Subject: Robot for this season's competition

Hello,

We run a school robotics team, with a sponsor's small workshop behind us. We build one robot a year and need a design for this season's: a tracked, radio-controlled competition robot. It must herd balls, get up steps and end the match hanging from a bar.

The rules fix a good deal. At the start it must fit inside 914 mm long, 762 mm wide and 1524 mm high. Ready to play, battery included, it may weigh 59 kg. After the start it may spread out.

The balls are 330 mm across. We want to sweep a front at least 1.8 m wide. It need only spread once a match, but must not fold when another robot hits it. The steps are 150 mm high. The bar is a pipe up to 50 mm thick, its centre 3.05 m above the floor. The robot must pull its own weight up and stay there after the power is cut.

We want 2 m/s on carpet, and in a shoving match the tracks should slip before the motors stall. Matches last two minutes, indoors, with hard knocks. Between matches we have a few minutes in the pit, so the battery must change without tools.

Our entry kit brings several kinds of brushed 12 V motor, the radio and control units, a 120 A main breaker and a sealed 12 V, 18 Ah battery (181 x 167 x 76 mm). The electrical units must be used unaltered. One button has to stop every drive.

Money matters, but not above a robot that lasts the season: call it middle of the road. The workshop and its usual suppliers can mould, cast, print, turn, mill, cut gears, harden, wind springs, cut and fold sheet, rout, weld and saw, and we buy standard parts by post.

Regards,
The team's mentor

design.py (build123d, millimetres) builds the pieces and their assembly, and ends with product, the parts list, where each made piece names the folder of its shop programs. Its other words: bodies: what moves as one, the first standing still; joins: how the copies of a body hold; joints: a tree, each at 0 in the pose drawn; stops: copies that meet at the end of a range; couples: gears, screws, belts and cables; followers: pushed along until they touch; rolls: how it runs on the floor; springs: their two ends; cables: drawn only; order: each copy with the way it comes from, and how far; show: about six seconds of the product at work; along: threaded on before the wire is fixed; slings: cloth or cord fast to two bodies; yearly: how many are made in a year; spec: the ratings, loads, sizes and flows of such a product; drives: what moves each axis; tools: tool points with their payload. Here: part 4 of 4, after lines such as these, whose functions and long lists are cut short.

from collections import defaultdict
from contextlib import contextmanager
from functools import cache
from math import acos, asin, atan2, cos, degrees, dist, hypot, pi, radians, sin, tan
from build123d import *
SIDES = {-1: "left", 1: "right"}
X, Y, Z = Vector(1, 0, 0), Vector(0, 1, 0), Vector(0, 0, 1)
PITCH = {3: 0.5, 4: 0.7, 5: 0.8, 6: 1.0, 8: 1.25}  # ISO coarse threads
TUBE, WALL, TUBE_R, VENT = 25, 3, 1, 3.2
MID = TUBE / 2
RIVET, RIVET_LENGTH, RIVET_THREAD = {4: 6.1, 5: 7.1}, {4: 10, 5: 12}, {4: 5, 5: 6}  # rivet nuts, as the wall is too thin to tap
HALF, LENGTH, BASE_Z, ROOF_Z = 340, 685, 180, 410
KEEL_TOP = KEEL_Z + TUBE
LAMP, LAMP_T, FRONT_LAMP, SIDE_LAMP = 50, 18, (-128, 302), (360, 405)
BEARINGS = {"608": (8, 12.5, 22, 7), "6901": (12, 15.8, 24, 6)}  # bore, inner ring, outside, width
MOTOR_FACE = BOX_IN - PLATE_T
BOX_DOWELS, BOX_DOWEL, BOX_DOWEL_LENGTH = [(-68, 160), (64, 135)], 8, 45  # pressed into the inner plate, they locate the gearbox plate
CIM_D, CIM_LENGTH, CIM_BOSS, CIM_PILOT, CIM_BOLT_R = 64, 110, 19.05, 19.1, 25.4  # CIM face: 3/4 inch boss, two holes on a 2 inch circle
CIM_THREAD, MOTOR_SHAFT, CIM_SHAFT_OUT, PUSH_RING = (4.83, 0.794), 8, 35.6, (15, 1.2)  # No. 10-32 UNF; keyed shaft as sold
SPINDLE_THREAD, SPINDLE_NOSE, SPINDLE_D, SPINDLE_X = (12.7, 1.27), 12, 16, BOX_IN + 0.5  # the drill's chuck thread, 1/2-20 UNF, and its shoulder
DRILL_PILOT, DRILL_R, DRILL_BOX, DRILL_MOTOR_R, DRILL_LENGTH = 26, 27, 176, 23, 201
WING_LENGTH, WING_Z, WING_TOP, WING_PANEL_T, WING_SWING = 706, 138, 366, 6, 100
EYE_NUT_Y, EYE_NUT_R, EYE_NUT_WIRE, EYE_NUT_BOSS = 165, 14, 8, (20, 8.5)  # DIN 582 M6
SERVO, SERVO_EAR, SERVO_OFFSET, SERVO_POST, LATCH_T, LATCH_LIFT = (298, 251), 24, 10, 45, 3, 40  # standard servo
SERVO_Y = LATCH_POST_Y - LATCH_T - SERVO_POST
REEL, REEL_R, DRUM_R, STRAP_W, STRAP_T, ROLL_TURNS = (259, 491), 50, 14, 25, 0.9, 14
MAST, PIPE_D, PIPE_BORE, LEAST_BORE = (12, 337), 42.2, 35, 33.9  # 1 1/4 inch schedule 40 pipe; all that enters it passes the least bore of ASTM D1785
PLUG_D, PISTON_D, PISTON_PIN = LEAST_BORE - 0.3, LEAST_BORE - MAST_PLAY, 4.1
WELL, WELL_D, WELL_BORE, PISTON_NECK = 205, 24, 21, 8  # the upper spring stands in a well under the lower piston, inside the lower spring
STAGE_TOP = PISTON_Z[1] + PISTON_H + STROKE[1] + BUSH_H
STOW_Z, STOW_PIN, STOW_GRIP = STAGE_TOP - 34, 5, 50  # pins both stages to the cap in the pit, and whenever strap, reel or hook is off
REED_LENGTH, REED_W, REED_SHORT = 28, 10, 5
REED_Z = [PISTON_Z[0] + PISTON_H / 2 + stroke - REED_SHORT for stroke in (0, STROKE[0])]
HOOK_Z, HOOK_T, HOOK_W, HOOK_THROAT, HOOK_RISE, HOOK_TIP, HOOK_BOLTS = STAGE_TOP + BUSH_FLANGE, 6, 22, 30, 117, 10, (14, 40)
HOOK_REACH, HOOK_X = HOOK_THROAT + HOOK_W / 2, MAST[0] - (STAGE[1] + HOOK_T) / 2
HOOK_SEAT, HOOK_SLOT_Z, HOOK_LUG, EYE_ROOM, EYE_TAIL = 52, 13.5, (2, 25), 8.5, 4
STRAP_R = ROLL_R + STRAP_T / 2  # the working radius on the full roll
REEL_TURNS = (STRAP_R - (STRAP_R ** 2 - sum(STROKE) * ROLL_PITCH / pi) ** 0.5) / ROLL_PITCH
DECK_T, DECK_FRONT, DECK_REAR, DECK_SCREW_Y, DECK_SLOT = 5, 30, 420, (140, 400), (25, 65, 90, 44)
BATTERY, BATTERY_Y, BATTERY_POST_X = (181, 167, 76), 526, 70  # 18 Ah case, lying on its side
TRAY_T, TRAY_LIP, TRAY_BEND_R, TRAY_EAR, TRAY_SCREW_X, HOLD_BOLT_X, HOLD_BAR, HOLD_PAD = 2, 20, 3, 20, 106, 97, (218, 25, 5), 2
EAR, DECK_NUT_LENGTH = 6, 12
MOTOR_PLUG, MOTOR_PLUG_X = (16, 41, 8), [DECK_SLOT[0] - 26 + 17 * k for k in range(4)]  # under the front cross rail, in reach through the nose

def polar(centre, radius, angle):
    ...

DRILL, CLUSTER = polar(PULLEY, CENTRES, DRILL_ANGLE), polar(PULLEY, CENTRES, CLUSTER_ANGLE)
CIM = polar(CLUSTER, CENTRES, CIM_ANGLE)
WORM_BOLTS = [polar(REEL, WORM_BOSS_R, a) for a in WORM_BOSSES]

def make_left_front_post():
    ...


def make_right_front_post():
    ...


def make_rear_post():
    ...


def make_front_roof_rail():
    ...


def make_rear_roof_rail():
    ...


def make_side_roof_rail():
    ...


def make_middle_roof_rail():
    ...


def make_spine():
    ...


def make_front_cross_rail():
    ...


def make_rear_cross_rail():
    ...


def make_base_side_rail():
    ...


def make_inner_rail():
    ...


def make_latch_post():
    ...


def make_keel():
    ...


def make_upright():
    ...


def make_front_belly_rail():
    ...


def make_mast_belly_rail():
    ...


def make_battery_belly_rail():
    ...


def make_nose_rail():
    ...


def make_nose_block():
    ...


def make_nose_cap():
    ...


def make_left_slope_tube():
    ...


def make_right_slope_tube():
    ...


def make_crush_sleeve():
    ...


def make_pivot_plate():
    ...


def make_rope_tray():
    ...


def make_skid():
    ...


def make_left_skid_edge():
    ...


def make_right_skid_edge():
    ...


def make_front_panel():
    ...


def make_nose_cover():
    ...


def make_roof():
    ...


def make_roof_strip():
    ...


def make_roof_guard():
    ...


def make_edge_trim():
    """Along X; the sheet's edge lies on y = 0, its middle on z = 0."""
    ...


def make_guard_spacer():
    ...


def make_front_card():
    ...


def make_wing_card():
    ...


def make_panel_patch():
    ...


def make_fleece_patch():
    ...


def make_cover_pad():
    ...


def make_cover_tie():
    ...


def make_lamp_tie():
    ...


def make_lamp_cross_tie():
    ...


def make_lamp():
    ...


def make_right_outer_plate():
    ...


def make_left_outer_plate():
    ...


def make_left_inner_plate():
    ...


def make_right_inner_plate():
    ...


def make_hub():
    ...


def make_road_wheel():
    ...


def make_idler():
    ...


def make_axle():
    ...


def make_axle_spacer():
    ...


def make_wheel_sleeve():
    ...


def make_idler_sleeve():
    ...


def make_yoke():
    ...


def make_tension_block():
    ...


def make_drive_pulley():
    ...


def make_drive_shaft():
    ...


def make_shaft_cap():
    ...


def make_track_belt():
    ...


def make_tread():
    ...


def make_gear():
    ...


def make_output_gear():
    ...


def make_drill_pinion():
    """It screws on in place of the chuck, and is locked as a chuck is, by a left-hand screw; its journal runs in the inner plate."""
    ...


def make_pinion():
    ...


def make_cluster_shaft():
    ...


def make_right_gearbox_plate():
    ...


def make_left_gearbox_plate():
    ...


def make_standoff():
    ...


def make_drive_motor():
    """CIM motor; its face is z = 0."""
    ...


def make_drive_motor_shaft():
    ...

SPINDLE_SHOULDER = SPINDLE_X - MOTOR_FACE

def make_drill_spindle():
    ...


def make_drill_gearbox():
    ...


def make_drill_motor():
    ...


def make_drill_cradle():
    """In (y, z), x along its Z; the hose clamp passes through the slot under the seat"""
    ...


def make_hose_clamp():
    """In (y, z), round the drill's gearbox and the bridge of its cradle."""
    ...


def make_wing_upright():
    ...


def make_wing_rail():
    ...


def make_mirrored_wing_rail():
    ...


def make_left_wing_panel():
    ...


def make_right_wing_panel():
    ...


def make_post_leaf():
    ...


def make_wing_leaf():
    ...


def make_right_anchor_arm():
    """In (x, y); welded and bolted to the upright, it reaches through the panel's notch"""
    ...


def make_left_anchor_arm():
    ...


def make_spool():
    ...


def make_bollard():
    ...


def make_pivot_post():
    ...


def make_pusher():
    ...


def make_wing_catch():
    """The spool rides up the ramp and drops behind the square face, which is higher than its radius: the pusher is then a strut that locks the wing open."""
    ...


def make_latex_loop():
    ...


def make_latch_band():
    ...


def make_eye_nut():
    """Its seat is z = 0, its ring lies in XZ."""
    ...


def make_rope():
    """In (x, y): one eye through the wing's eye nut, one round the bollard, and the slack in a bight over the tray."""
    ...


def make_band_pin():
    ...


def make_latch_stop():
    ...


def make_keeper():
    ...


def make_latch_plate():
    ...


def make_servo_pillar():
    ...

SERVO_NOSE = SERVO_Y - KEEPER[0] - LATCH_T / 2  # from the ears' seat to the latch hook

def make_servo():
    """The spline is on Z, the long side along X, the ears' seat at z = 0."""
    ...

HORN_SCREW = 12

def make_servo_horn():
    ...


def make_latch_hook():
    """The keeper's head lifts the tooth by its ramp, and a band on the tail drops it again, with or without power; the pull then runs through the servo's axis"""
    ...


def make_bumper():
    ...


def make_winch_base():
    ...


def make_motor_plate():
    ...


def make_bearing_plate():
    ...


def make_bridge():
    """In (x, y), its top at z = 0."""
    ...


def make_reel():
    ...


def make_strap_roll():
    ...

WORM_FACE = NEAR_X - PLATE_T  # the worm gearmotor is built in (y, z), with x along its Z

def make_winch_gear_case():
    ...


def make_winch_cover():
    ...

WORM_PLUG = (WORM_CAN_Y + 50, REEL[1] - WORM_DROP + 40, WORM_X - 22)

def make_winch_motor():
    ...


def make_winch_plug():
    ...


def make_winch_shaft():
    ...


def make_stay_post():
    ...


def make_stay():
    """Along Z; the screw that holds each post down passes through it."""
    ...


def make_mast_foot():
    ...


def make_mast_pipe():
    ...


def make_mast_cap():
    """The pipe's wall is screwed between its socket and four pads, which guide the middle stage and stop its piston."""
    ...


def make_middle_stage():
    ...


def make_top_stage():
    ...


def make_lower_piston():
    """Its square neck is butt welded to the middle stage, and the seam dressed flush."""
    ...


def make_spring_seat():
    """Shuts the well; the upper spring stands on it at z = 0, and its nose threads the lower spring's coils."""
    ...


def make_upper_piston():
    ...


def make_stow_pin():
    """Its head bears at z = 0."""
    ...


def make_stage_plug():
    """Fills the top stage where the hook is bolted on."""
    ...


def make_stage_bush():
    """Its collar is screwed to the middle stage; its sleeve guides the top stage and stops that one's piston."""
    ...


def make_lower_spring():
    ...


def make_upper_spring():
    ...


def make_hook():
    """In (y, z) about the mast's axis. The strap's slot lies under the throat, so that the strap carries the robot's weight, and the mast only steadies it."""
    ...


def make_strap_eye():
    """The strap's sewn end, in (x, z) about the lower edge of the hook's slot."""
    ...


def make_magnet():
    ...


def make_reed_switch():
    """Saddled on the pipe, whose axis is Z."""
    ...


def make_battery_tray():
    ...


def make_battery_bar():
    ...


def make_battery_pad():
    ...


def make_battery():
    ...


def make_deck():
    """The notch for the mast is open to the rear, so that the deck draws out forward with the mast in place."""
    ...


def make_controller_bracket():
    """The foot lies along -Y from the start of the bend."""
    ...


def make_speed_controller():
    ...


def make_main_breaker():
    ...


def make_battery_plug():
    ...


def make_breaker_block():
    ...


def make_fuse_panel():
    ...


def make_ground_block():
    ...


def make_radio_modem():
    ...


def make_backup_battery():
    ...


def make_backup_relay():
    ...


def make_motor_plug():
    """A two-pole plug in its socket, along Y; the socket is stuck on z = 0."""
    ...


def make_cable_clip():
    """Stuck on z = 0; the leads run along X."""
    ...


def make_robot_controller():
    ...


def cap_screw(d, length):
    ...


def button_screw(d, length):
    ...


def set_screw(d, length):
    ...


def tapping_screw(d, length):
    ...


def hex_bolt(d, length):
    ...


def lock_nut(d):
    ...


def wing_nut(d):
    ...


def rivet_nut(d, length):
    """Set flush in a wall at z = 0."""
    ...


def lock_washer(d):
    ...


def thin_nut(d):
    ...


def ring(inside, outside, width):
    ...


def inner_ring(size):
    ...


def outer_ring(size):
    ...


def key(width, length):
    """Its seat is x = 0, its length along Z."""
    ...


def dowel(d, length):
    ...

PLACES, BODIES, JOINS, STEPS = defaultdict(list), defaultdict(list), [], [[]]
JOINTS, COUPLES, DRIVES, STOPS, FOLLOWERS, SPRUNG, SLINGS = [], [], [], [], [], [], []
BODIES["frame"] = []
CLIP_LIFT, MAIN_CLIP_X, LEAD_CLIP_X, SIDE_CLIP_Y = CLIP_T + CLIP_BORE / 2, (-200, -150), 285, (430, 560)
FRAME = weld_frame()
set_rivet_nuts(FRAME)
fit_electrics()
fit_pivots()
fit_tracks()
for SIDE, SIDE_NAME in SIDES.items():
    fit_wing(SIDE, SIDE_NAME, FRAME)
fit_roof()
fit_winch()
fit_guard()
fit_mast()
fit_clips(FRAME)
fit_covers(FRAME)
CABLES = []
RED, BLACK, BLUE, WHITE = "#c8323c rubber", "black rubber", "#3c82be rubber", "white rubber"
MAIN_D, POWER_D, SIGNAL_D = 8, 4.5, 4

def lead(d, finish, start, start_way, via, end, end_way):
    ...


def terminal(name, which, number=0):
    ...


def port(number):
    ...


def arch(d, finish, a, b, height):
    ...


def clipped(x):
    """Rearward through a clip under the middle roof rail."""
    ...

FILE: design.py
def wire_power():
    for s, pole, finish in ((-1, "+", RED), (1, "-", BLACK)):
        post = Vector(s * BATTERY_POST_X, BATTERY_Y - BATTERY[1] / 2 - 6, KEEL_TOP + TRAY_T + BATTERY[2] - 8)
        plug = terminal("Battery plug", "battery " + pole)
        lead(MAIN_D, finish, post, Z, [post + Vector(0, 4, 75), (post + plug) / 2 + Vector(0, 0, 105 - 10 * s)], plug, -Z)
    arch(MAIN_D, RED, terminal("Battery plug", "+"), terminal("Main breaker", "in"), 275)
    forward = lambda x: [(x, 440, 350), *clipped(x)[::-1], (x + 20, 190, 355)]
    lead(MAIN_D, RED, terminal("Main breaker", "out"), Z, [(-204, 570, 305)] + forward(MAIN_CLIP_X[0]), terminal("Breaker block", "in"), -Z)
    lead(MAIN_D, RED, terminal("Breaker block", "on"), Z, [(-72, 92, 272), (-40, 60, 255), (-75, 22, 228), (-150, 30, 255), (-195, 85, 285)], terminal("Fuse panel", "in"), -Z)
    lead(MAIN_D, BLACK, terminal("Battery plug", "-"), Z, [(-148, 550, 315)] + forward(MAIN_CLIP_X[1])[:-1] + [(-90, 205, 365)], terminal("Ground block", "in"), -Z)
    for k in range(5):
        arch(POWER_D, RED, terminal("Breaker block", k) if k < 4 else terminal("Fuse panel", "winch"), terminal("Speed controller", "+", k), 305 + 14 * (k > 3))
        arch(POWER_D, BLACK, terminal("Ground block", k), terminal("Speed controller", "-", k), 313 + 3 * k)
    for finish, start, number in ((RED, terminal("Fuse panel", "controller"), 14), (BLACK, terminal("Ground block", 5), 15)):
        end = port(number)
        lead(SIGNAL_D, finish, start, Z, [((start.X + end.X) / 2 - 20, 80, 300), end + Vector(-20, -28, -4)], end, Y)
    for k, (s, centre, back, pole_r) in enumerate(((-1, CIM, CIM_LENGTH, 22), (-1, DRILL, DRILL_LENGTH + 5, 15), (1, DRILL, DRILL_LENGTH + 5, 15), (1, CIM, CIM_LENGTH, 22))):
        for n, (pole, finish) in enumerate((("motor +", RED), ("motor -", BLUE if centre is DRILL else BLACK))):
            start, x = terminal("Speed controller", pole, k), MOTOR_PLUG_X[k] + MOTOR_PLUG[0] * (n - 0.5) / 2
            socket, plug = (Vector(x, MID + way * MOTOR_PLUG[1] / 2, BASE_Z - MOTOR_PLUG[2] / 2) for way in (1, -1))
            end = Vector(s * (MOTOR_FACE - back), centre[0], centre[1] + pole_r * (1 - 2 * n))
            lead(POWER_D, finish, start, Z, [((start.X + x) / 2, 140, 296 + 2 * k), (x, DECK_SLOT[1] + 8, 250), (x, DECK_SLOT[1], 200)], socket, -Y)
            if centre is CIM:
                lead(POWER_D, finish, plug, -Y, [(x + s * 6, -30, 155 - 10 * n), (x + s * 16, -8, end.Z - 20 + 22 * n), (end.X - s * 30, 26, end.Z - 4)], end, X * s)
            else:
                lead(POWER_D, finish, plug, -Y, [(x / 2 - s * 2, -38, (plug.Z + end.Z) / 2), (-s * 4, -64, end.Z)], end, (s, -0.3, 0))
    for n, (pole, finish) in enumerate((("motor +", RED), ("motor -", BLACK))):
        end = Vector(WORM_PLUG[2] + 6 * n - 3, WORM_PLUG[0] + 5, WORM_PLUG[1])
        x = -72 - 8 * n
        lead(POWER_D, finish, terminal("Speed controller", pole, 4), Z, [(10 - 8 * n, 250, 340), (x, 385, 355), (x, 432, 414), (x - 8, 436, 462), (end.X, 410, end.Z + 2)], end, -Y)


BUNDLE = [(250, 55, 300), (205, 50, 345), (130, 45, 342), (70, 42, 328), (0, 50, 312)]  # the signal leads' way across the front bay


def wire_signals():
    def bundled(k, finish, via, end, end_way):
        """Each lead's spare length hangs in a loop before it joins the bundle."""
        u, v = polar((0, 0), (SIGNAL_D + 0.2) * (k > 0), 60 * k)
        start = port(k)
        loop = [start + Vector(2, -26, -22), (200 + u, 66 + v, 275), (196 + 3 * u, 60 + v, 232 + k), (226 + u, 56 + v, 226 + k)]
        lead(SIGNAL_D, finish, start, -Y, loop + [(x + u * (z < 310), y + v, z + u) for x, y, z in BUNDLE] + via, end, end_way)

    for k in range(5):
        end = terminal("Speed controller", "signal", k)
        bundled(k, (RED, BLUE, RED, RED, WHITE)[k], [(-45 - 6 * k, 95, 325), ((end.X - 60) / 2, 190, 335), end + Vector(0, -12, 62)], end, -Z)
    servo_end = lambda s: Vector(s * SERVO[0], SERVO_Y + 24, SERVO[1] - SERVO_OFFSET)
    along_rail = lambda s: [(s * (HALF - TUBE - CLIP_LIFT), y + k * 18, ROOF_Z - MID) for y in SIDE_CLIP_Y for k in (-1, 0, 1)]
    servo_way = lambda s: clipped(s * (LEAD_CLIP_X - 2.1)) + along_rail(s) + [(s * 285, 620, 345), (s * 268, 625, 270), (s * 282, 628, SERVO[1] - SERVO_OFFSET)]
    bundled(5, RED, [(-90, 70, 345), (-235, 160, 360)] + servo_way(-1), servo_end(-1), (-0.5, -1, 0))
    lamp_end = lambda s: Vector(s * HALF, SIDE_LAMP[0], SIDE_LAMP[1] - LAMP / 2 + 2.4)
    lamp_way = lambda s: clipped(s * (LEAD_CLIP_X + 2.1)) + [(s * 303, 355, 381), lamp_end(s) - X * s * 22]
    bundled(6, RED, [(-90, 76, 352), (-245, 160, 366)] + lamp_way(-1), lamp_end(-1), -X)
    lead(SIGNAL_D, WHITE, port(7), -Y, [port(7) + Vector(-14, -34, -16), (60, 30, 262), (-40, 26, 226), (-95, 48, 255)], (FRONT_LAMP[0] + 14, LAMP_T, FRONT_LAMP[1] - 14), -Y)

    def over(k, finish, via, end, end_way):
        start = port(k)
        lead(SIGNAL_D, finish, start, -Y, [start + Vector(0, -20, 18), start + Vector(0, 20, 38)] + via, end, end_way)

    over(8, RED, [(240, 215, 366)] + servo_way(1), servo_end(1), (0.5, -1, 0))
    over(9, RED, [(250, 205, 371)] + lamp_way(1), lamp_end(1), X)
    over(10, BLACK, [(160, 260, 335)], terminal("Radio modem", "data"), -Z)
    over(11, BLACK, [(125, 260, 330)], terminal("Backup relay", "out"), -Z)
    arch(SIGNAL_D, BLACK, terminal("Backup battery", "out"), terminal("Backup relay", "in"), 285)
    over(14, RED, [(100, 260, 345)], terminal("Backup relay", "coil"), -Z)
    reed = lambda k: Vector(MAST[0], MAST[1] + PIPE_D / 2 + 4, REED_Z[k] - REED_LENGTH / 2)
    over(12, BLACK, [(85, 280, 325), (58, 366, 335), (34, 366, 320), reed(0) - Z * 20], reed(0), Z)
    over(13, BLACK, [(80, 280, 350), (52, 372, 362), (22, 386, 416), (MAST[0], 374, 470), *[(MAST[0], reed(1).Y + 1, z) for z in (560, 640, 800, 1000, 1160)]], reed(1), Z)


def tie_leads():
    """Cable ties round the bundle, and round the mast and its lead."""
    ties = [(Plane(BUNDLE[k], z_dir=Vector(BUNDLE[k + 1]) - Vector(BUNDLE[k - 1]) if k else Z), 1.5 * SIGNAL_D + 1.3, "yellow plastic") for k in (0, 1, 3)]
    ties += [(Plane((MAST[0], MAST[1] + 3, z)), PIPE_D / 2 + 5.3, "white plastic") for z in (800, 1000, 1160)]
    for across, radius, finish in ties:
        turns = [across.from_local_coords((*polar((0, 0), radius, a), a / 180 - 2)) for a in range(0, 721, 45)]
        lead(2, finish, turns[0], across.y_dir, turns[1:-1], turns[-1], across.y_dir)


def run_strap(strands=9):
    """The running length of the one 25 mm strap, which turns a quarter on its way to the hook."""
    for k in range(strands):
        across = (k / (strands - 1) - 0.5) * (STRAP_W - 3)
        x, y, up = HOOK_X, MAST[1] - HOOK_REACH + across, [0, 0, 1]
        CABLES.append({"d": 3, "finish": "black fabric", "through": [
            ["winch", [across, REEL[0] + STRAP_R, REEL[1]], up], ["frame", [across, REEL[0] + STRAP_R, REEL[1] + 30], up],
            ["mast middle", [x, y, STAGE_TOP], up], ["mast top", [x, y, HOOK_Z + HOOK_SLOT_Z - 3 - EYE_ROOM - EYE_TAIL], up]]})


wire_power()
wire_signals()
run_strap()
tie_leads()


def copies(piece, part):
    return [place * part for place in PLACES[piece]]


if __name__ == "__main__":
    assembly = Compound(children=[
        *copies("Front cross rail", make_front_cross_rail()),  # Front cross rail
        *copies("Inner rail", make_inner_rail()),  # Inner rail
        *copies("Rear cross rail", make_rear_cross_rail()),  # Rear cross rail
        *copies("Upright", make_upright()),  # Upright
        *copies("Keel", make_keel()),  # Keel
        *copies("Nose rail", make_nose_rail()),  # Nose rail
        *copies("Nose block", make_nose_block()),  # Nose block
        *copies("Left slope tube", make_left_slope_tube()),  # Left slope tube
        *copies("Nose cap", make_nose_cap()),  # Nose cap
        *copies("Left front post", make_left_front_post()),  # Left front post
        *copies("Rear post", make_rear_post()),  # Rear post
        *copies("Base side rail", make_base_side_rail()),  # Base side rail
        *copies("Pivot plate", make_pivot_plate()),  # Pivot plate
        *copies("Rope tray", make_rope_tray()),  # Rope tray
        *copies("Bollard", make_bollard()),  # Bollard
        *copies("Latch post", make_latch_post()),  # Latch post
        *copies("Side roof rail", make_side_roof_rail()),  # Side roof rail
        *copies("Right slope tube", make_right_slope_tube()),  # Right slope tube
        *copies("Right front post", make_right_front_post()),  # Right front post
        *copies("Front belly rail", make_front_belly_rail()),  # Front belly rail
        *copies("Mast belly rail", make_mast_belly_rail()),  # Mast belly rail
        *copies("Battery belly rail", make_battery_belly_rail()),  # Battery belly rail
        *copies("Front roof rail", make_front_roof_rail()),  # Front roof rail
        *copies("Rear roof rail", make_rear_roof_rail()),  # Rear roof rail
        *copies("Middle roof rail", make_middle_roof_rail()),  # Middle roof rail
        *copies("Spine", make_spine()),  # Spine
        *copies("Battery tray", make_battery_tray()),  # Battery tray
        *copies("Battery", make_battery()),  # Battery
        *copies("Battery bar", make_battery_bar()),  # Battery bar
        *copies("Battery pad", make_battery_pad()),  # Battery pad
        *copies("Deck", make_deck()),  # Deck
        *copies("Speed controller", make_speed_controller()),  # Speed controller
        *copies("Main breaker", make_main_breaker()),  # Main breaker
        *copies("Battery plug", make_battery_plug()),  # Battery plug
        *copies("Breaker block", make_breaker_block()),  # Breaker block
        *copies("Fuse panel", make_fuse_panel()),  # Fuse panel
        *copies("Ground block", make_ground_block()),  # Ground block
        *copies("Radio modem", make_radio_modem()),  # Radio modem
        *copies("Backup battery", make_backup_battery()),  # Backup battery
        *copies("Backup relay", make_backup_relay()),  # Backup relay
        *copies("Motor plug", make_motor_plug()),  # Motor plug
        *copies("Controller bracket", make_controller_bracket()),  # Controller bracket
        *copies("Robot controller", make_robot_controller()),  # Robot controller
        *copies("Pivot post", make_pivot_post()),  # Pivot post
        *copies("Drill cradle", make_drill_cradle()),  # Drill cradle
        *copies("Left inner plate", make_left_inner_plate()),  # Left inner plate
        *copies("Hub", make_hub()),  # Hub
        *copies("Axle", make_axle()),  # Axle
        *copies("Axle spacer", make_axle_spacer()),  # Axle spacer
        *copies("Road wheel", make_road_wheel()),  # Road wheel
        *copies("Wheel sleeve", make_wheel_sleeve()),  # Wheel sleeve
        *copies("Idler", make_idler()),  # Idler
        *copies("Idler sleeve", make_idler_sleeve()),  # Idler sleeve
        *copies("Yoke", make_yoke()),  # Yoke
        *copies("Tension block", make_tension_block()),  # Tension block
        *copies("Drive shaft", make_drive_shaft()),  # Drive shaft
        *copies("Drive pulley", make_drive_pulley()),  # Drive pulley
        *copies("Gear", make_gear()),  # Gear
        *copies("Output gear", make_output_gear()),  # Output gear
        *copies("Track belt", make_track_belt()),  # Track belt
        *copies("Tread", make_tread()),  # Tread
        *copies("Left outer plate", make_left_outer_plate()),  # Left outer plate
        *copies("Shaft cap", make_shaft_cap()),  # Shaft cap
        *copies("Cluster shaft", make_cluster_shaft()),  # Cluster shaft
        *copies("Standoff", make_standoff()),  # Standoff
        *copies("Left gearbox plate", make_left_gearbox_plate()),  # Left gearbox plate
        *copies("Drive motor", make_drive_motor()),  # Drive motor
        *copies("Drive motor shaft", make_drive_motor_shaft()),  # Drive motor shaft
        *copies("Pinion", make_pinion()),  # Pinion
        *copies("Drill gearbox", make_drill_gearbox()),  # Drill gearbox
        *copies("Drill motor", make_drill_motor()),  # Drill motor
        *copies("Drill spindle", make_drill_spindle()),  # Drill spindle
        *copies("Drill pinion", make_drill_pinion()),  # Drill pinion
        *copies("Crush sleeve", make_crush_sleeve()),  # Crush sleeve
        *copies("Hose clamp", make_hose_clamp()),  # Hose clamp
        *copies("Right inner plate", make_right_inner_plate()),  # Right inner plate
        *copies("Right outer plate", make_right_outer_plate()),  # Right outer plate
        *copies("Right gearbox plate", make_right_gearbox_plate()),  # Right gearbox plate
        *copies("Pusher", make_pusher()),  # Pusher
        *copies("Spool", make_spool()),  # Spool
        *copies("Latch plate", make_latch_plate()),  # Latch plate
        *copies("Servo pillar", make_servo_pillar()),  # Servo pillar
        *copies("Servo", make_servo()),  # Servo
        *copies("Servo horn", make_servo_horn()),  # Servo horn
        *copies("Bumper", make_bumper()),  # Bumper
        *copies("Wing upright", make_wing_upright()),  # Wing upright
        *copies("Wing rail", make_wing_rail()),  # Wing rail
        *copies("Mirrored wing rail", make_mirrored_wing_rail()),  # Mirrored wing rail
        *copies("Left anchor arm", make_left_anchor_arm()),  # Left anchor arm
        *copies("Left wing panel", make_left_wing_panel()),  # Left wing panel
        *copies("Wing card", make_wing_card()),  # Wing card
        *copies("Keeper", make_keeper()),  # Keeper
        *copies("Wing catch", make_wing_catch()),  # Wing catch
        *copies("Eye nut M6", make_eye_nut()),  # Eye nut M6
        *copies("Post leaf", make_post_leaf()),  # Post leaf
        *copies("Wing leaf", make_wing_leaf()),  # Wing leaf
        *copies("Latch hook", make_latch_hook()),  # Latch hook
        *copies("Band pin", make_band_pin()),  # Band pin
        *copies("Latch stop", make_latch_stop()),  # Latch stop
        *copies("Latch band", make_latch_band()),  # Latch band
        *copies("Latex loop", make_latex_loop()),  # Latex loop
        *copies("Rope", make_rope()),  # Rope
        *copies("Right anchor arm", make_right_anchor_arm()),  # Right anchor arm
        *copies("Right wing panel", make_right_wing_panel()),  # Right wing panel
        *copies("Roof", make_roof()),  # Roof
        *copies("Roof strip", make_roof_strip()),  # Roof strip
        *copies("Guard spacer", make_guard_spacer()),  # Guard spacer
        *copies("Roof guard", make_roof_guard()),  # Roof guard
        *copies("Edge trim", make_edge_trim()),  # Edge trim
        *copies("Winch base", make_winch_base()),  # Winch base
        *copies("Stay post", make_stay_post()),  # Stay post
        *copies("Stay", make_stay()),  # Stay
        *copies("Motor plate", make_motor_plate()),  # Motor plate
        *copies("Winch gear case", make_winch_gear_case()),  # Winch gear case
        *copies("Winch cover", make_winch_cover()),  # Winch cover
        *copies("Winch motor", make_winch_motor()),  # Winch motor
        *copies("Winch plug", make_winch_plug()),  # Winch plug
        *copies("Winch shaft", make_winch_shaft()),  # Winch shaft
        *copies("Reel", make_reel()),  # Reel
        *copies("Strap roll", make_strap_roll()),  # Strap roll
        *copies("Bearing plate", make_bearing_plate()),  # Bearing plate
        *copies("Bridge", make_bridge()),  # Bridge
        *copies("Mast foot", make_mast_foot()),  # Mast foot
        *copies("Mast pipe", make_mast_pipe()),  # Mast pipe
        *copies("Lower spring", make_lower_spring()),  # Lower spring
        *copies("Middle stage", make_middle_stage()),  # Middle stage
        *copies("Lower piston", make_lower_piston()),  # Lower piston
        *copies("Spring seat", make_spring_seat()),  # Spring seat
        *copies("Magnet", make_magnet()),  # Magnet
        *copies("Mast cap", make_mast_cap()),  # Mast cap
        *copies("Upper spring", make_upper_spring()),  # Upper spring
        *copies("Top stage", make_top_stage()),  # Top stage
        *copies("Upper piston", make_upper_piston()),  # Upper piston
        *copies("Stage bush", make_stage_bush()),  # Stage bush
        *copies("Stage plug", make_stage_plug()),  # Stage plug
        *copies("Stow pin", make_stow_pin()),  # Stow pin
        *copies("Hook", make_hook()),  # Hook
        *copies("Strap eye", make_strap_eye()),  # Strap eye
        *copies("Reed switch", make_reed_switch()),  # Reed switch
        *copies("Cable clip", make_cable_clip()),  # Cable clip
        *copies("Skid", make_skid()),  # Skid
        *copies("Left skid edge", make_left_skid_edge()),  # Left skid edge
        *copies("Right skid edge", make_right_skid_edge()),  # Right skid edge
        *copies("Front panel", make_front_panel()),  # Front panel
        *copies("Front card", make_front_card()),  # Front card
        *copies("Panel patch", make_panel_patch()),  # Panel patch
        *copies("Fleece patch", make_fleece_patch()),  # Fleece patch
        *copies("Lamp", make_lamp()),  # Lamp
        *copies("Lamp tie", make_lamp_tie()),  # Lamp tie
        *copies("Lamp cross tie", make_lamp_cross_tie()),  # Lamp cross tie
        *copies("Cover pad", make_cover_pad()),  # Cover pad
        *copies("Nose cover", make_nose_cover()),  # Nose cover
        *copies("Cover tie", make_cover_tie()),  # Cover tie
        *copies("Bearing 608 inner ring", inner_ring("608")),  # Bearing 608 inner ring
        *copies("Bearing 608 outer ring", outer_ring("608")),  # Bearing 608 outer ring
        *copies("Bearing 6901 inner ring", inner_ring("6901")),  # Bearing 6901 inner ring
        *copies("Bearing 6901 outer ring", outer_ring("6901")),  # Bearing 6901 outer ring
        *copies("Black screw M5x16", button_screw(5, 16)),  # Black screw M5x16
        *copies("Button screw M3x6", button_screw(3, 6)),  # Button screw M3x6
        *copies("Button screw M3x8", button_screw(3, 8)),  # Button screw M3x8
        *copies("Button screw M4x10", button_screw(4, 10)),  # Button screw M4x10
        *copies("Button screw M4x12", button_screw(4, 12)),  # Button screw M4x12
        *copies("Button screw M4x16", button_screw(4, 16)),  # Button screw M4x16
        *copies("Button screw M4x25", button_screw(4, 25)),  # Button screw M4x25
        *copies("Button screw M4x35", button_screw(4, 35)),  # Button screw M4x35
        *copies("Button screw M5x10", button_screw(5, 10)),  # Button screw M5x10
        *copies("Button screw M5x12", button_screw(5, 12)),  # Button screw M5x12
        *copies("Button screw M5x16", button_screw(5, 16)),  # Button screw M5x16
        *copies("Button screw M5x20", button_screw(5, 20)),  # Button screw M5x20
        *copies("Button screw M5x35", button_screw(5, 35)),  # Button screw M5x35
        *copies("Button screw M5x40", button_screw(5, 40)),  # Button screw M5x40
        *copies("Button screw M6x16", button_screw(6, 16)),  # Button screw M6x16
        *copies("Cap screw M4x30", cap_screw(4, 30)),  # Cap screw M4x30
        *copies("Cap screw M5x45", cap_screw(5, 45)),  # Cap screw M5x45
        *copies("Cap screw M5x70", cap_screw(5, 70)),  # Cap screw M5x70
        *copies("Cap screw M6x20", cap_screw(6, 20)),  # Cap screw M6x20
        *copies("Cap screw M6x35", cap_screw(6, 35)),  # Cap screw M6x35
        *copies("Cap screw M6x50", cap_screw(6, 50)),  # Cap screw M6x50
        *copies("Cap screw M6x80", cap_screw(6, 80)),  # Cap screw M6x80
        *copies("Chuck screw M6x35", button_screw(6, 35)),  # Chuck screw M6x35
        *copies("Dowel 5x35", dowel(5, 35)),  # Dowel 5x35
        *copies("Dowel 8x45", dowel(BOX_DOWEL, BOX_DOWEL_LENGTH)),  # Dowel 8x45
        *copies("Hex bolt M6x100", hex_bolt(6, 100)),  # Hex bolt M6x100
        *copies("Hex bolt M8x40", hex_bolt(8, 40)),  # Hex bolt M8x40
        *copies("Key 2x10", key(2, 10)),  # Key 2x10
        *copies("Key 4x10", key(4, 10)),  # Key 4x10
        *copies("Key 4x40", key(4, 40)),  # Key 4x40
        *copies("Large washer M5", ring(5.3, 15, 1.2)),  # Large washer M5
        *copies("Large washer M6", ring(6.4, 18, 1.6)),  # Large washer M6
        *copies("Lock nut M4", lock_nut(4)),  # Lock nut M4
        *copies("Lock nut M5", lock_nut(5)),  # Lock nut M5
        *copies("Lock nut M6", lock_nut(6)),  # Lock nut M6
        *copies("Lock washer M4", lock_washer(4)),  # Lock washer M4
        *copies("Lock washer M5", lock_washer(5)),  # Lock washer M5
        *copies("Lock washer M6", lock_washer(6)),  # Lock washer M6
        *copies("Long rivet nut M4", rivet_nut(4, DECK_NUT_LENGTH)),  # Long rivet nut M4
        *copies("Motor screw 10-32x16", button_screw(CIM_THREAD[0], 16)),  # Motor screw 10-32x16
        *copies("Push-on ring", ring(MOTOR_SHAFT, *PUSH_RING)),  # Push-on ring
        *copies("Rivet nut M4", rivet_nut(4, RIVET_LENGTH[4])),  # Rivet nut M4
        *copies("Rivet nut M5", rivet_nut(5, RIVET_LENGTH[5])),  # Rivet nut M5
        *copies("Set screw M6x8", set_screw(6, 8)),  # Set screw M6x8
        *copies("Spring pin 4x14", ring(2.5, PISTON_PIN, 14)),  # Spring pin 4x14
        *copies("Spring pin 4x24", ring(2.5, PISTON_PIN, WELL_D)),  # Spring pin 4x24
        *copies("Tapping screw 4.2x13", tapping_screw(4.2, 13)),  # Tapping screw 4.2x13
        *copies("Tapping screw 4.2x38", tapping_screw(4.2, 38)),  # Tapping screw 4.2x38
        *copies("Thin nut M8", thin_nut(8)),  # Thin nut M8
        *copies("Wing nut M6", wing_nut(6)),  # Wing nut M6
    ])

AL, SHEET_AL, STEEL, GEAR_STEEL, STAINLESS = "aluminium 6061-T6", "aluminium 5052-H32", "steel C45", "alloy steel 42CrMo4", "stainless steel 303"
MADE = {  # material and finish: pieces
    (AL, "aluminium"): [
        "Front cross rail", "Rear cross rail", "Inner rail", "Upright", "Keel", "Nose rail", "Nose block", "Nose cap", "Left slope tube", "Right slope tube", "Left front post",
        "Right front post", "Rear post", "Base side rail", "Pivot plate", "Latch post", "Side roof rail", "Front belly rail", "Mast belly rail",
        "Battery belly rail", "Front roof rail", "Rear roof rail", "Middle roof rail", "Spine", "Left inner plate", "Right inner plate", "Left outer plate",
        "Right outer plate", "Hub", "Idler", "Yoke", "Tension block", "Drive pulley", "Standoff", "Left gearbox plate", "Right gearbox plate", "Battery bar",
        "Pusher", "Servo pillar", "Wing upright", "Wing rail", "Mirrored wing rail", "Left anchor arm", "Right anchor arm",
        "Rope tray", "Wing catch", "Band pin", "Latch stop", "Bollard", "Guard spacer", "Winch base", "Motor plate", "Bearing plate",
        "Bridge", "Crush sleeve", "Reel", "Mast foot", "Lower piston", "Middle stage", "Top stage", "Hook"],
    (SHEET_AL, "aluminium"): ["Battery tray", "Controller bracket", "Latch plate", "Latch hook", "Roof strip", "Roof guard"],
    (STEEL, "steel"): ["Axle", "Axle spacer", "Wheel sleeve", "Idler sleeve"],
    (GEAR_STEEL, "steel"): ["Gear", "Output gear", "Pinion", "Drill pinion", "Cluster shaft", "Drive shaft"],
    (STAINLESS, "stainless steel"): ["Shaft cap", "Pivot post", "Keeper", "Stay post", "Stay"],
    ("mild steel S235", "#5a4034 steel"): ["Left skid edge", "Right skid edge"],
    ("spring steel", "steel"): ["Lower spring", "Upper spring"],
    ("PC", "clear"): ["Front panel", "Nose cover", "Roof", "Deck", "Left wing panel", "Right wing panel"],
    ("PC", "#3a3a3c plastic"): ["Skid"],
    ("PA6", "#4f86ad plastic"): ["Road wheel"],
    ("acetal (POM)", "#c8c8c4 plastic"): ["Spool"],
    ("PA12", "white plastic"): ["Mast cap", "Stage bush", "Stage plug", "Spring seat", "Upper piston"],
    ("PA12", "black plastic"): ["Drill cradle"],
    ("PVC", "white plastic"): ["Mast pipe"],
    ("rubber NR", "black rubber"): ["Battery pad"],
    ("PET", "white plastic"): ["Front card", "Wing card"],
    ("PET", "#9aa0a2 plastic"): ["Panel patch"],
}
CIM_NAME = "CIM brushed motor 12 V 343 W, 5342 rpm, 2.45 N m stalled"
DRILL_NAME = "Bosch drill motor 12 V 450 W, planetary gearbox fixed at 13.1:1, 1/2-20 spindle"
WORM_NAME = "Bosch van-door motor with self-locking worm gearbox, 12 V 70 W, 75 rpm, 35 N m stalled, square shaft end"
BELT_NAME = "T10 toothed belt 1700 x 60, corded polyurethane with centre guide and red high-grip natural rubber back"
SERVO_NAME, HINGE_NAME, STRAP_NAME = "standard hobby servo 4.8 to 7.4 V, 0.3 N m, with aluminium horn", "steel butt hinge 76 x 50", "woven polyester band (webbing) 25 x 0.9, 4 kN, with sewn loop"


def bought(name, finish, material, grams, **more):
    return {"bought": name, "finish": finish, "material": material, "grams": grams, **more}


def tapped(d, points, z, depth, pitch=None):
    return [{"male": False, "d": d, "pitch": pitch or PITCH[d], "from": [*p, z], "to": [*p, z - depth]} for p in points]


def threaded(d, pitch, z, length):
    return [{"male": True, "d": d, "pitch": pitch, "from": [0, 0, z], "to": [0, 0, z - length]}]


BOUGHT = {
    "Track belt": bought(BELT_NAME, "#dcdad2 plastic", "TPU", 480),
    "Tread": bought(BELT_NAME, "#b4646a rubber", "rubber NR", 260),
    "Drive motor": bought(CIM_NAME, "black paint", "steel", 1250, threads=tapped(CIM_THREAD[0], [(0, s * CIM_BOLT_R) for s in SIDES], 0, 10, CIM_THREAD[1])),
    "Motor screw 10-32x16": bought("button head socket screw No. 10-32 UNF x 5/8", "zinc steel", "steel", 3, threads=threaded(*CIM_THREAD, 0, 16)),
    "Push-on ring": bought("push-on retaining clip for 8 mm shafts", "blackened steel", "spring steel", 0.4),
    "Drive motor shaft": bought(CIM_NAME, "steel", "steel", 22),
    "Drill gearbox": bought(DRILL_NAME, "black plastic", "PA6-GF30", 720),
    "Drill motor": bought(DRILL_NAME, "#55524c steel", "steel", 180),

    "Drill spindle": bought(DRILL_NAME, "steel", "steel", 50, threads=threaded(*SPINDLE_THREAD, SPINDLE_SHOULDER + SPINDLE_NOSE, SPINDLE_NOSE)
                            + tapped(6, [(0, 0)], SPINDLE_SHOULDER + SPINDLE_NOSE, 16)),
    "Chuck screw M6x35": bought("button head socket screw M6 x 35, left-hand thread", "blackened steel", "steel", 8, threads=threaded(6, PITCH[6], 0, 35)),
    "Hose clamp": bought("worm-drive hose clamp 50-70, 12 wide", "stainless steel", "stainless steel 304", 16, flexible=True),
    "Winch gear case": bought(WORM_NAME, "aluminium", "aluminium A380", 480, threads=tapped(6, WORM_BOLTS, WORM_FACE, 14)),
    "Winch cover": bought(WORM_NAME, "black plastic", "PA6-GF30", 50),
    "Winch motor": bought(WORM_NAME, "black paint", "steel", 750),
    "Winch plug": bought(WORM_NAME, "white plastic", "PA6", 10),
    "Winch shaft": bought(WORM_NAME, "steel", "steel", 60),
    "Strap roll": bought(STRAP_NAME, "black fabric", "webbing", 40, flexible=True),
    "Strap eye": bought("sewn eye of polyester webbing 25 x 0.9", "black fabric", "webbing", 3, flexible=True),
    "Servo": bought(SERVO_NAME, "black plastic", "ABS", 41),
    "Servo horn": bought(SERVO_NAME, "aluminium", AL, 3, threads=tapped(3, [(k * HORN_SCREW, 0) for k in (-1, 1)], SERVO_NOSE, 4.2)),
    "Post leaf": bought(HINGE_NAME, "zinc steel", "steel", 42),
    "Wing leaf": bought(HINGE_NAME, "zinc steel", "steel", 32),
    "Latex loop": bought("loop of latex tubing 6 x 0.8, 58 between its ends when free", "#c8a868 rubber", "rubber NR", 3),
    "Latch band": bought("latex band of 1.5 cord, 10 between its ends when free", "#c8a868 rubber", "rubber NR", 0.1),
    "Eye nut M6": bought("eye nut DIN 582 M6", "zinc steel", "steel", 45, threads=tapped(6, [(0, 0)], EYE_NUT_BOSS[1], EYE_NUT_BOSS[1])),
    "Stow pin": bought("ball-lock pin 5 x 50", "stainless steel", "stainless steel 304", 16),
    **{f"Spring pin 4x{length}": bought(f"slotted spring pin ISO 8752 4x{length}", "blackened steel", "spring steel", round(0.06 * length, 1)) for length in (14, WELL_D)},
    "Rope": bought("braided polyester rope 5 mm, 5 kN, with two eyes", "#b4467d fabric", "fabric", 10),
    "Bumper": {"bought": "FOOT 10x3"},
    "Magnet": {"bought": "MAGNET 6x3"},
    "Reed switch": bought("reed switch for cylinders 24 V 0.5 A", "black plastic", "ABS", 5),
    "Battery": bought("sealed lead-acid battery 12 V 18 Ah with terminal covers", "#46484c plastic", "ABS", 6000),
    "Battery plug": bought("two-pole battery plug and socket SB175, 175 A", "red plastic", "PC", 300),
    "Main breaker": bought("main breaker with stop button 12 V 120 A", "black plastic", "bakelite", 140),
    "Breaker block": bought("maxi block with four 40 A breakers, 12 V", "#c8a55a plastic", "PC", 260),
    "Fuse panel": bought("six-way panel with 20 A and 30 A breakers, 12 V", "black plastic", "PA6-GF30", 150),
    "Ground block": bought("ground distribution block 175 A", "#c8c88c plastic", "PC", 160),
    "Speed controller": bought("Victor 884 speed controller 12 V 40 A with fan", "black plastic", "ABS", 115),
    "Robot controller": bought("Innovation First robot controller 12 V 5 W", "black plastic", "ABS", 400),
    "Radio modem": bought("radio modem 900 MHz 1 W", "black plastic", "ABS", 170),
    "Backup battery": bought("NiCd backup pack 7.2 V 0.7 Ah in its holder, with 3 A fuse", "blue plastic", "ABS", 160),
    "Backup relay": bought("relay 12 V 0.1 A coil, 30 A make contact, in its socket", "black plastic", "PA6", 40),
    "Motor plug": bought("two-pole plug and socket Powerpole PP45, 45 A, on a self-adhesive base", "red plastic", "PC", 14),
    "Lamp": bought("LED team lamp 5 V 0.5 W", "#e4e4e6 plastic", "PC", 25),
    "Fleece patch": bought("self-adhesive hook-and-loop patch", "#5a5a5a fabric", "fabric", 2),
    "Cover pad": bought("self-adhesive hook-and-loop pad", "#8c8c88 fabric", "fabric", 2),
    **{piece: bought("cable tie 3.6", finish, "PA6", 1, flexible=True)
       for piece, finish in (("Cover tie", "white plastic"), ("Lamp tie", "white plastic"), ("Lamp cross tie", "white plastic"))},
    "Cable clip": bought("self-adhesive cable clip for 9 mm", "white plastic", "PA6", 0.8),
    "Edge trim": bought("self-adhesive rubber edge trim for 1 mm sheet", "black rubber", "rubber EPDM", 1),
    **{f"Rivet nut M{d}": bought(f"thin-head rivet nut M{d}, grip 0.5 to 3", "zinc steel", "steel", 0.5 * d - 0.9,
                                 threads=tapped(d, [(0, 0)], RIVET_THREAD[d] - RIVET_LENGTH[d], RIVET_THREAD[d])) for d in RIVET},
    **{f"Lock washer M{d}": bought(f"serrated lock washer DIN 6798 M{d}", "zinc steel", "steel", round(0.008 * d * d, 2)) for d in (4, 5, 6)},
    "Long rivet nut M4": bought("thin-head rivet nut M4, grip 3 to 5", "zinc steel", "steel", 1.3, threads=tapped(4, [(0, 0)], RIVET_THREAD[4] - DECK_NUT_LENGTH, RIVET_THREAD[4])),
    "Large washer M5": bought("large washer ISO 7093 M5", "zinc steel", "steel", 1.5),
    "Large washer M6": bought("large washer ISO 7093 M6", "zinc steel", "steel", 2.8),
    **{f"Key {w}x{l}": bought(f"parallel key DIN 6885 A {w}x{w}x{l}", "steel", "steel", round(w * w * l * 0.0078, 1)) for w, l in ((2, 10), (4, 10), (4, 40))},
    **{f"Bearing {size} {which} ring": {"bought": f"BEARING {size}"} for size in BEARINGS for which in ("inner", "outer")},
}
STANDARDS = {"Cap screw": "ISO4762", "Button screw": "ISO7380", "Black screw": "ISO7380", "Set screw": "ISO4026", "Hex bolt": "ISO4017",
             "Tapping screw": "TAPPING", "Lock nut": "ISO10511", "Thin nut": "ISO4035", "Wing nut": "DIN315", "Dowel": "ISO2338"}
FASTENERS = {piece: {"bought": f"{STANDARDS[kind]} {size}", "finish": "blackened steel" if kind == "Black screw" else "zinc steel"}
             for piece in PLACES for kind, _, size in [piece.rpartition(" ")] if kind in STANDARDS}


def both(joint, value):
    return {f"{side} {joint}": value for side in SIDES.values()}


product = {
    "name": "Tracked FIRST competition robot",
    "yearly": 1,
    "pieces": {**{piece: {"folder": piece.lower().replace(" ", "_"), "material": material, "finish": finish} for (material, finish), pieces in MADE.items() for piece in pieces},
               **BOUGHT, **FASTENERS},
    "bodies": dict(BODIES),
    "joins": JOINS,
    "joints": JOINTS,
    "stops": STOPS,
    "couples": COUPLES,
    "followers": FOLLOWERS,
    "springs": SPRUNG,
    "slings": SLINGS,
    "drives": DRIVES,
    "rolls": {"along": [0, -1, 0], "wheels": [[name, BODIES[name][0]] for name in BODIES if " wheel " in name], "driven_by": "left wheel 2"},
    "tools": [{"on": "Hook-1", "at": [HOOK_X, MAST[1] - HOOK_REACH, HOOK_Z + HOOK_RISE + HOOK_THROAT], "payload_kg": 57}],  # its own weight, when it hangs
    "cables": CABLES,
    "order": STEPS[0],
    "show": [{"move": {"stow pin": STOW_GRIP}, "seconds": 0.4},
             {"move": both("track", 450), "seconds": 1.2},
             {"move": both("latch", LATCH_LIFT), "seconds": 0.4},
             {"move": both("wing", WING_SWING), "seconds": 1},
             {"move": both("track", 810), "seconds": 1},
             {"move": {"winch": 360 * REEL_TURNS}, "seconds": 2},
             {"move": {"winch": 120 * REEL_TURNS}, "seconds": 1.4}],
    "spec": {"grams": 57000, "volts": 12},  # the mass is an estimate: the rules allowed 59 kg
}
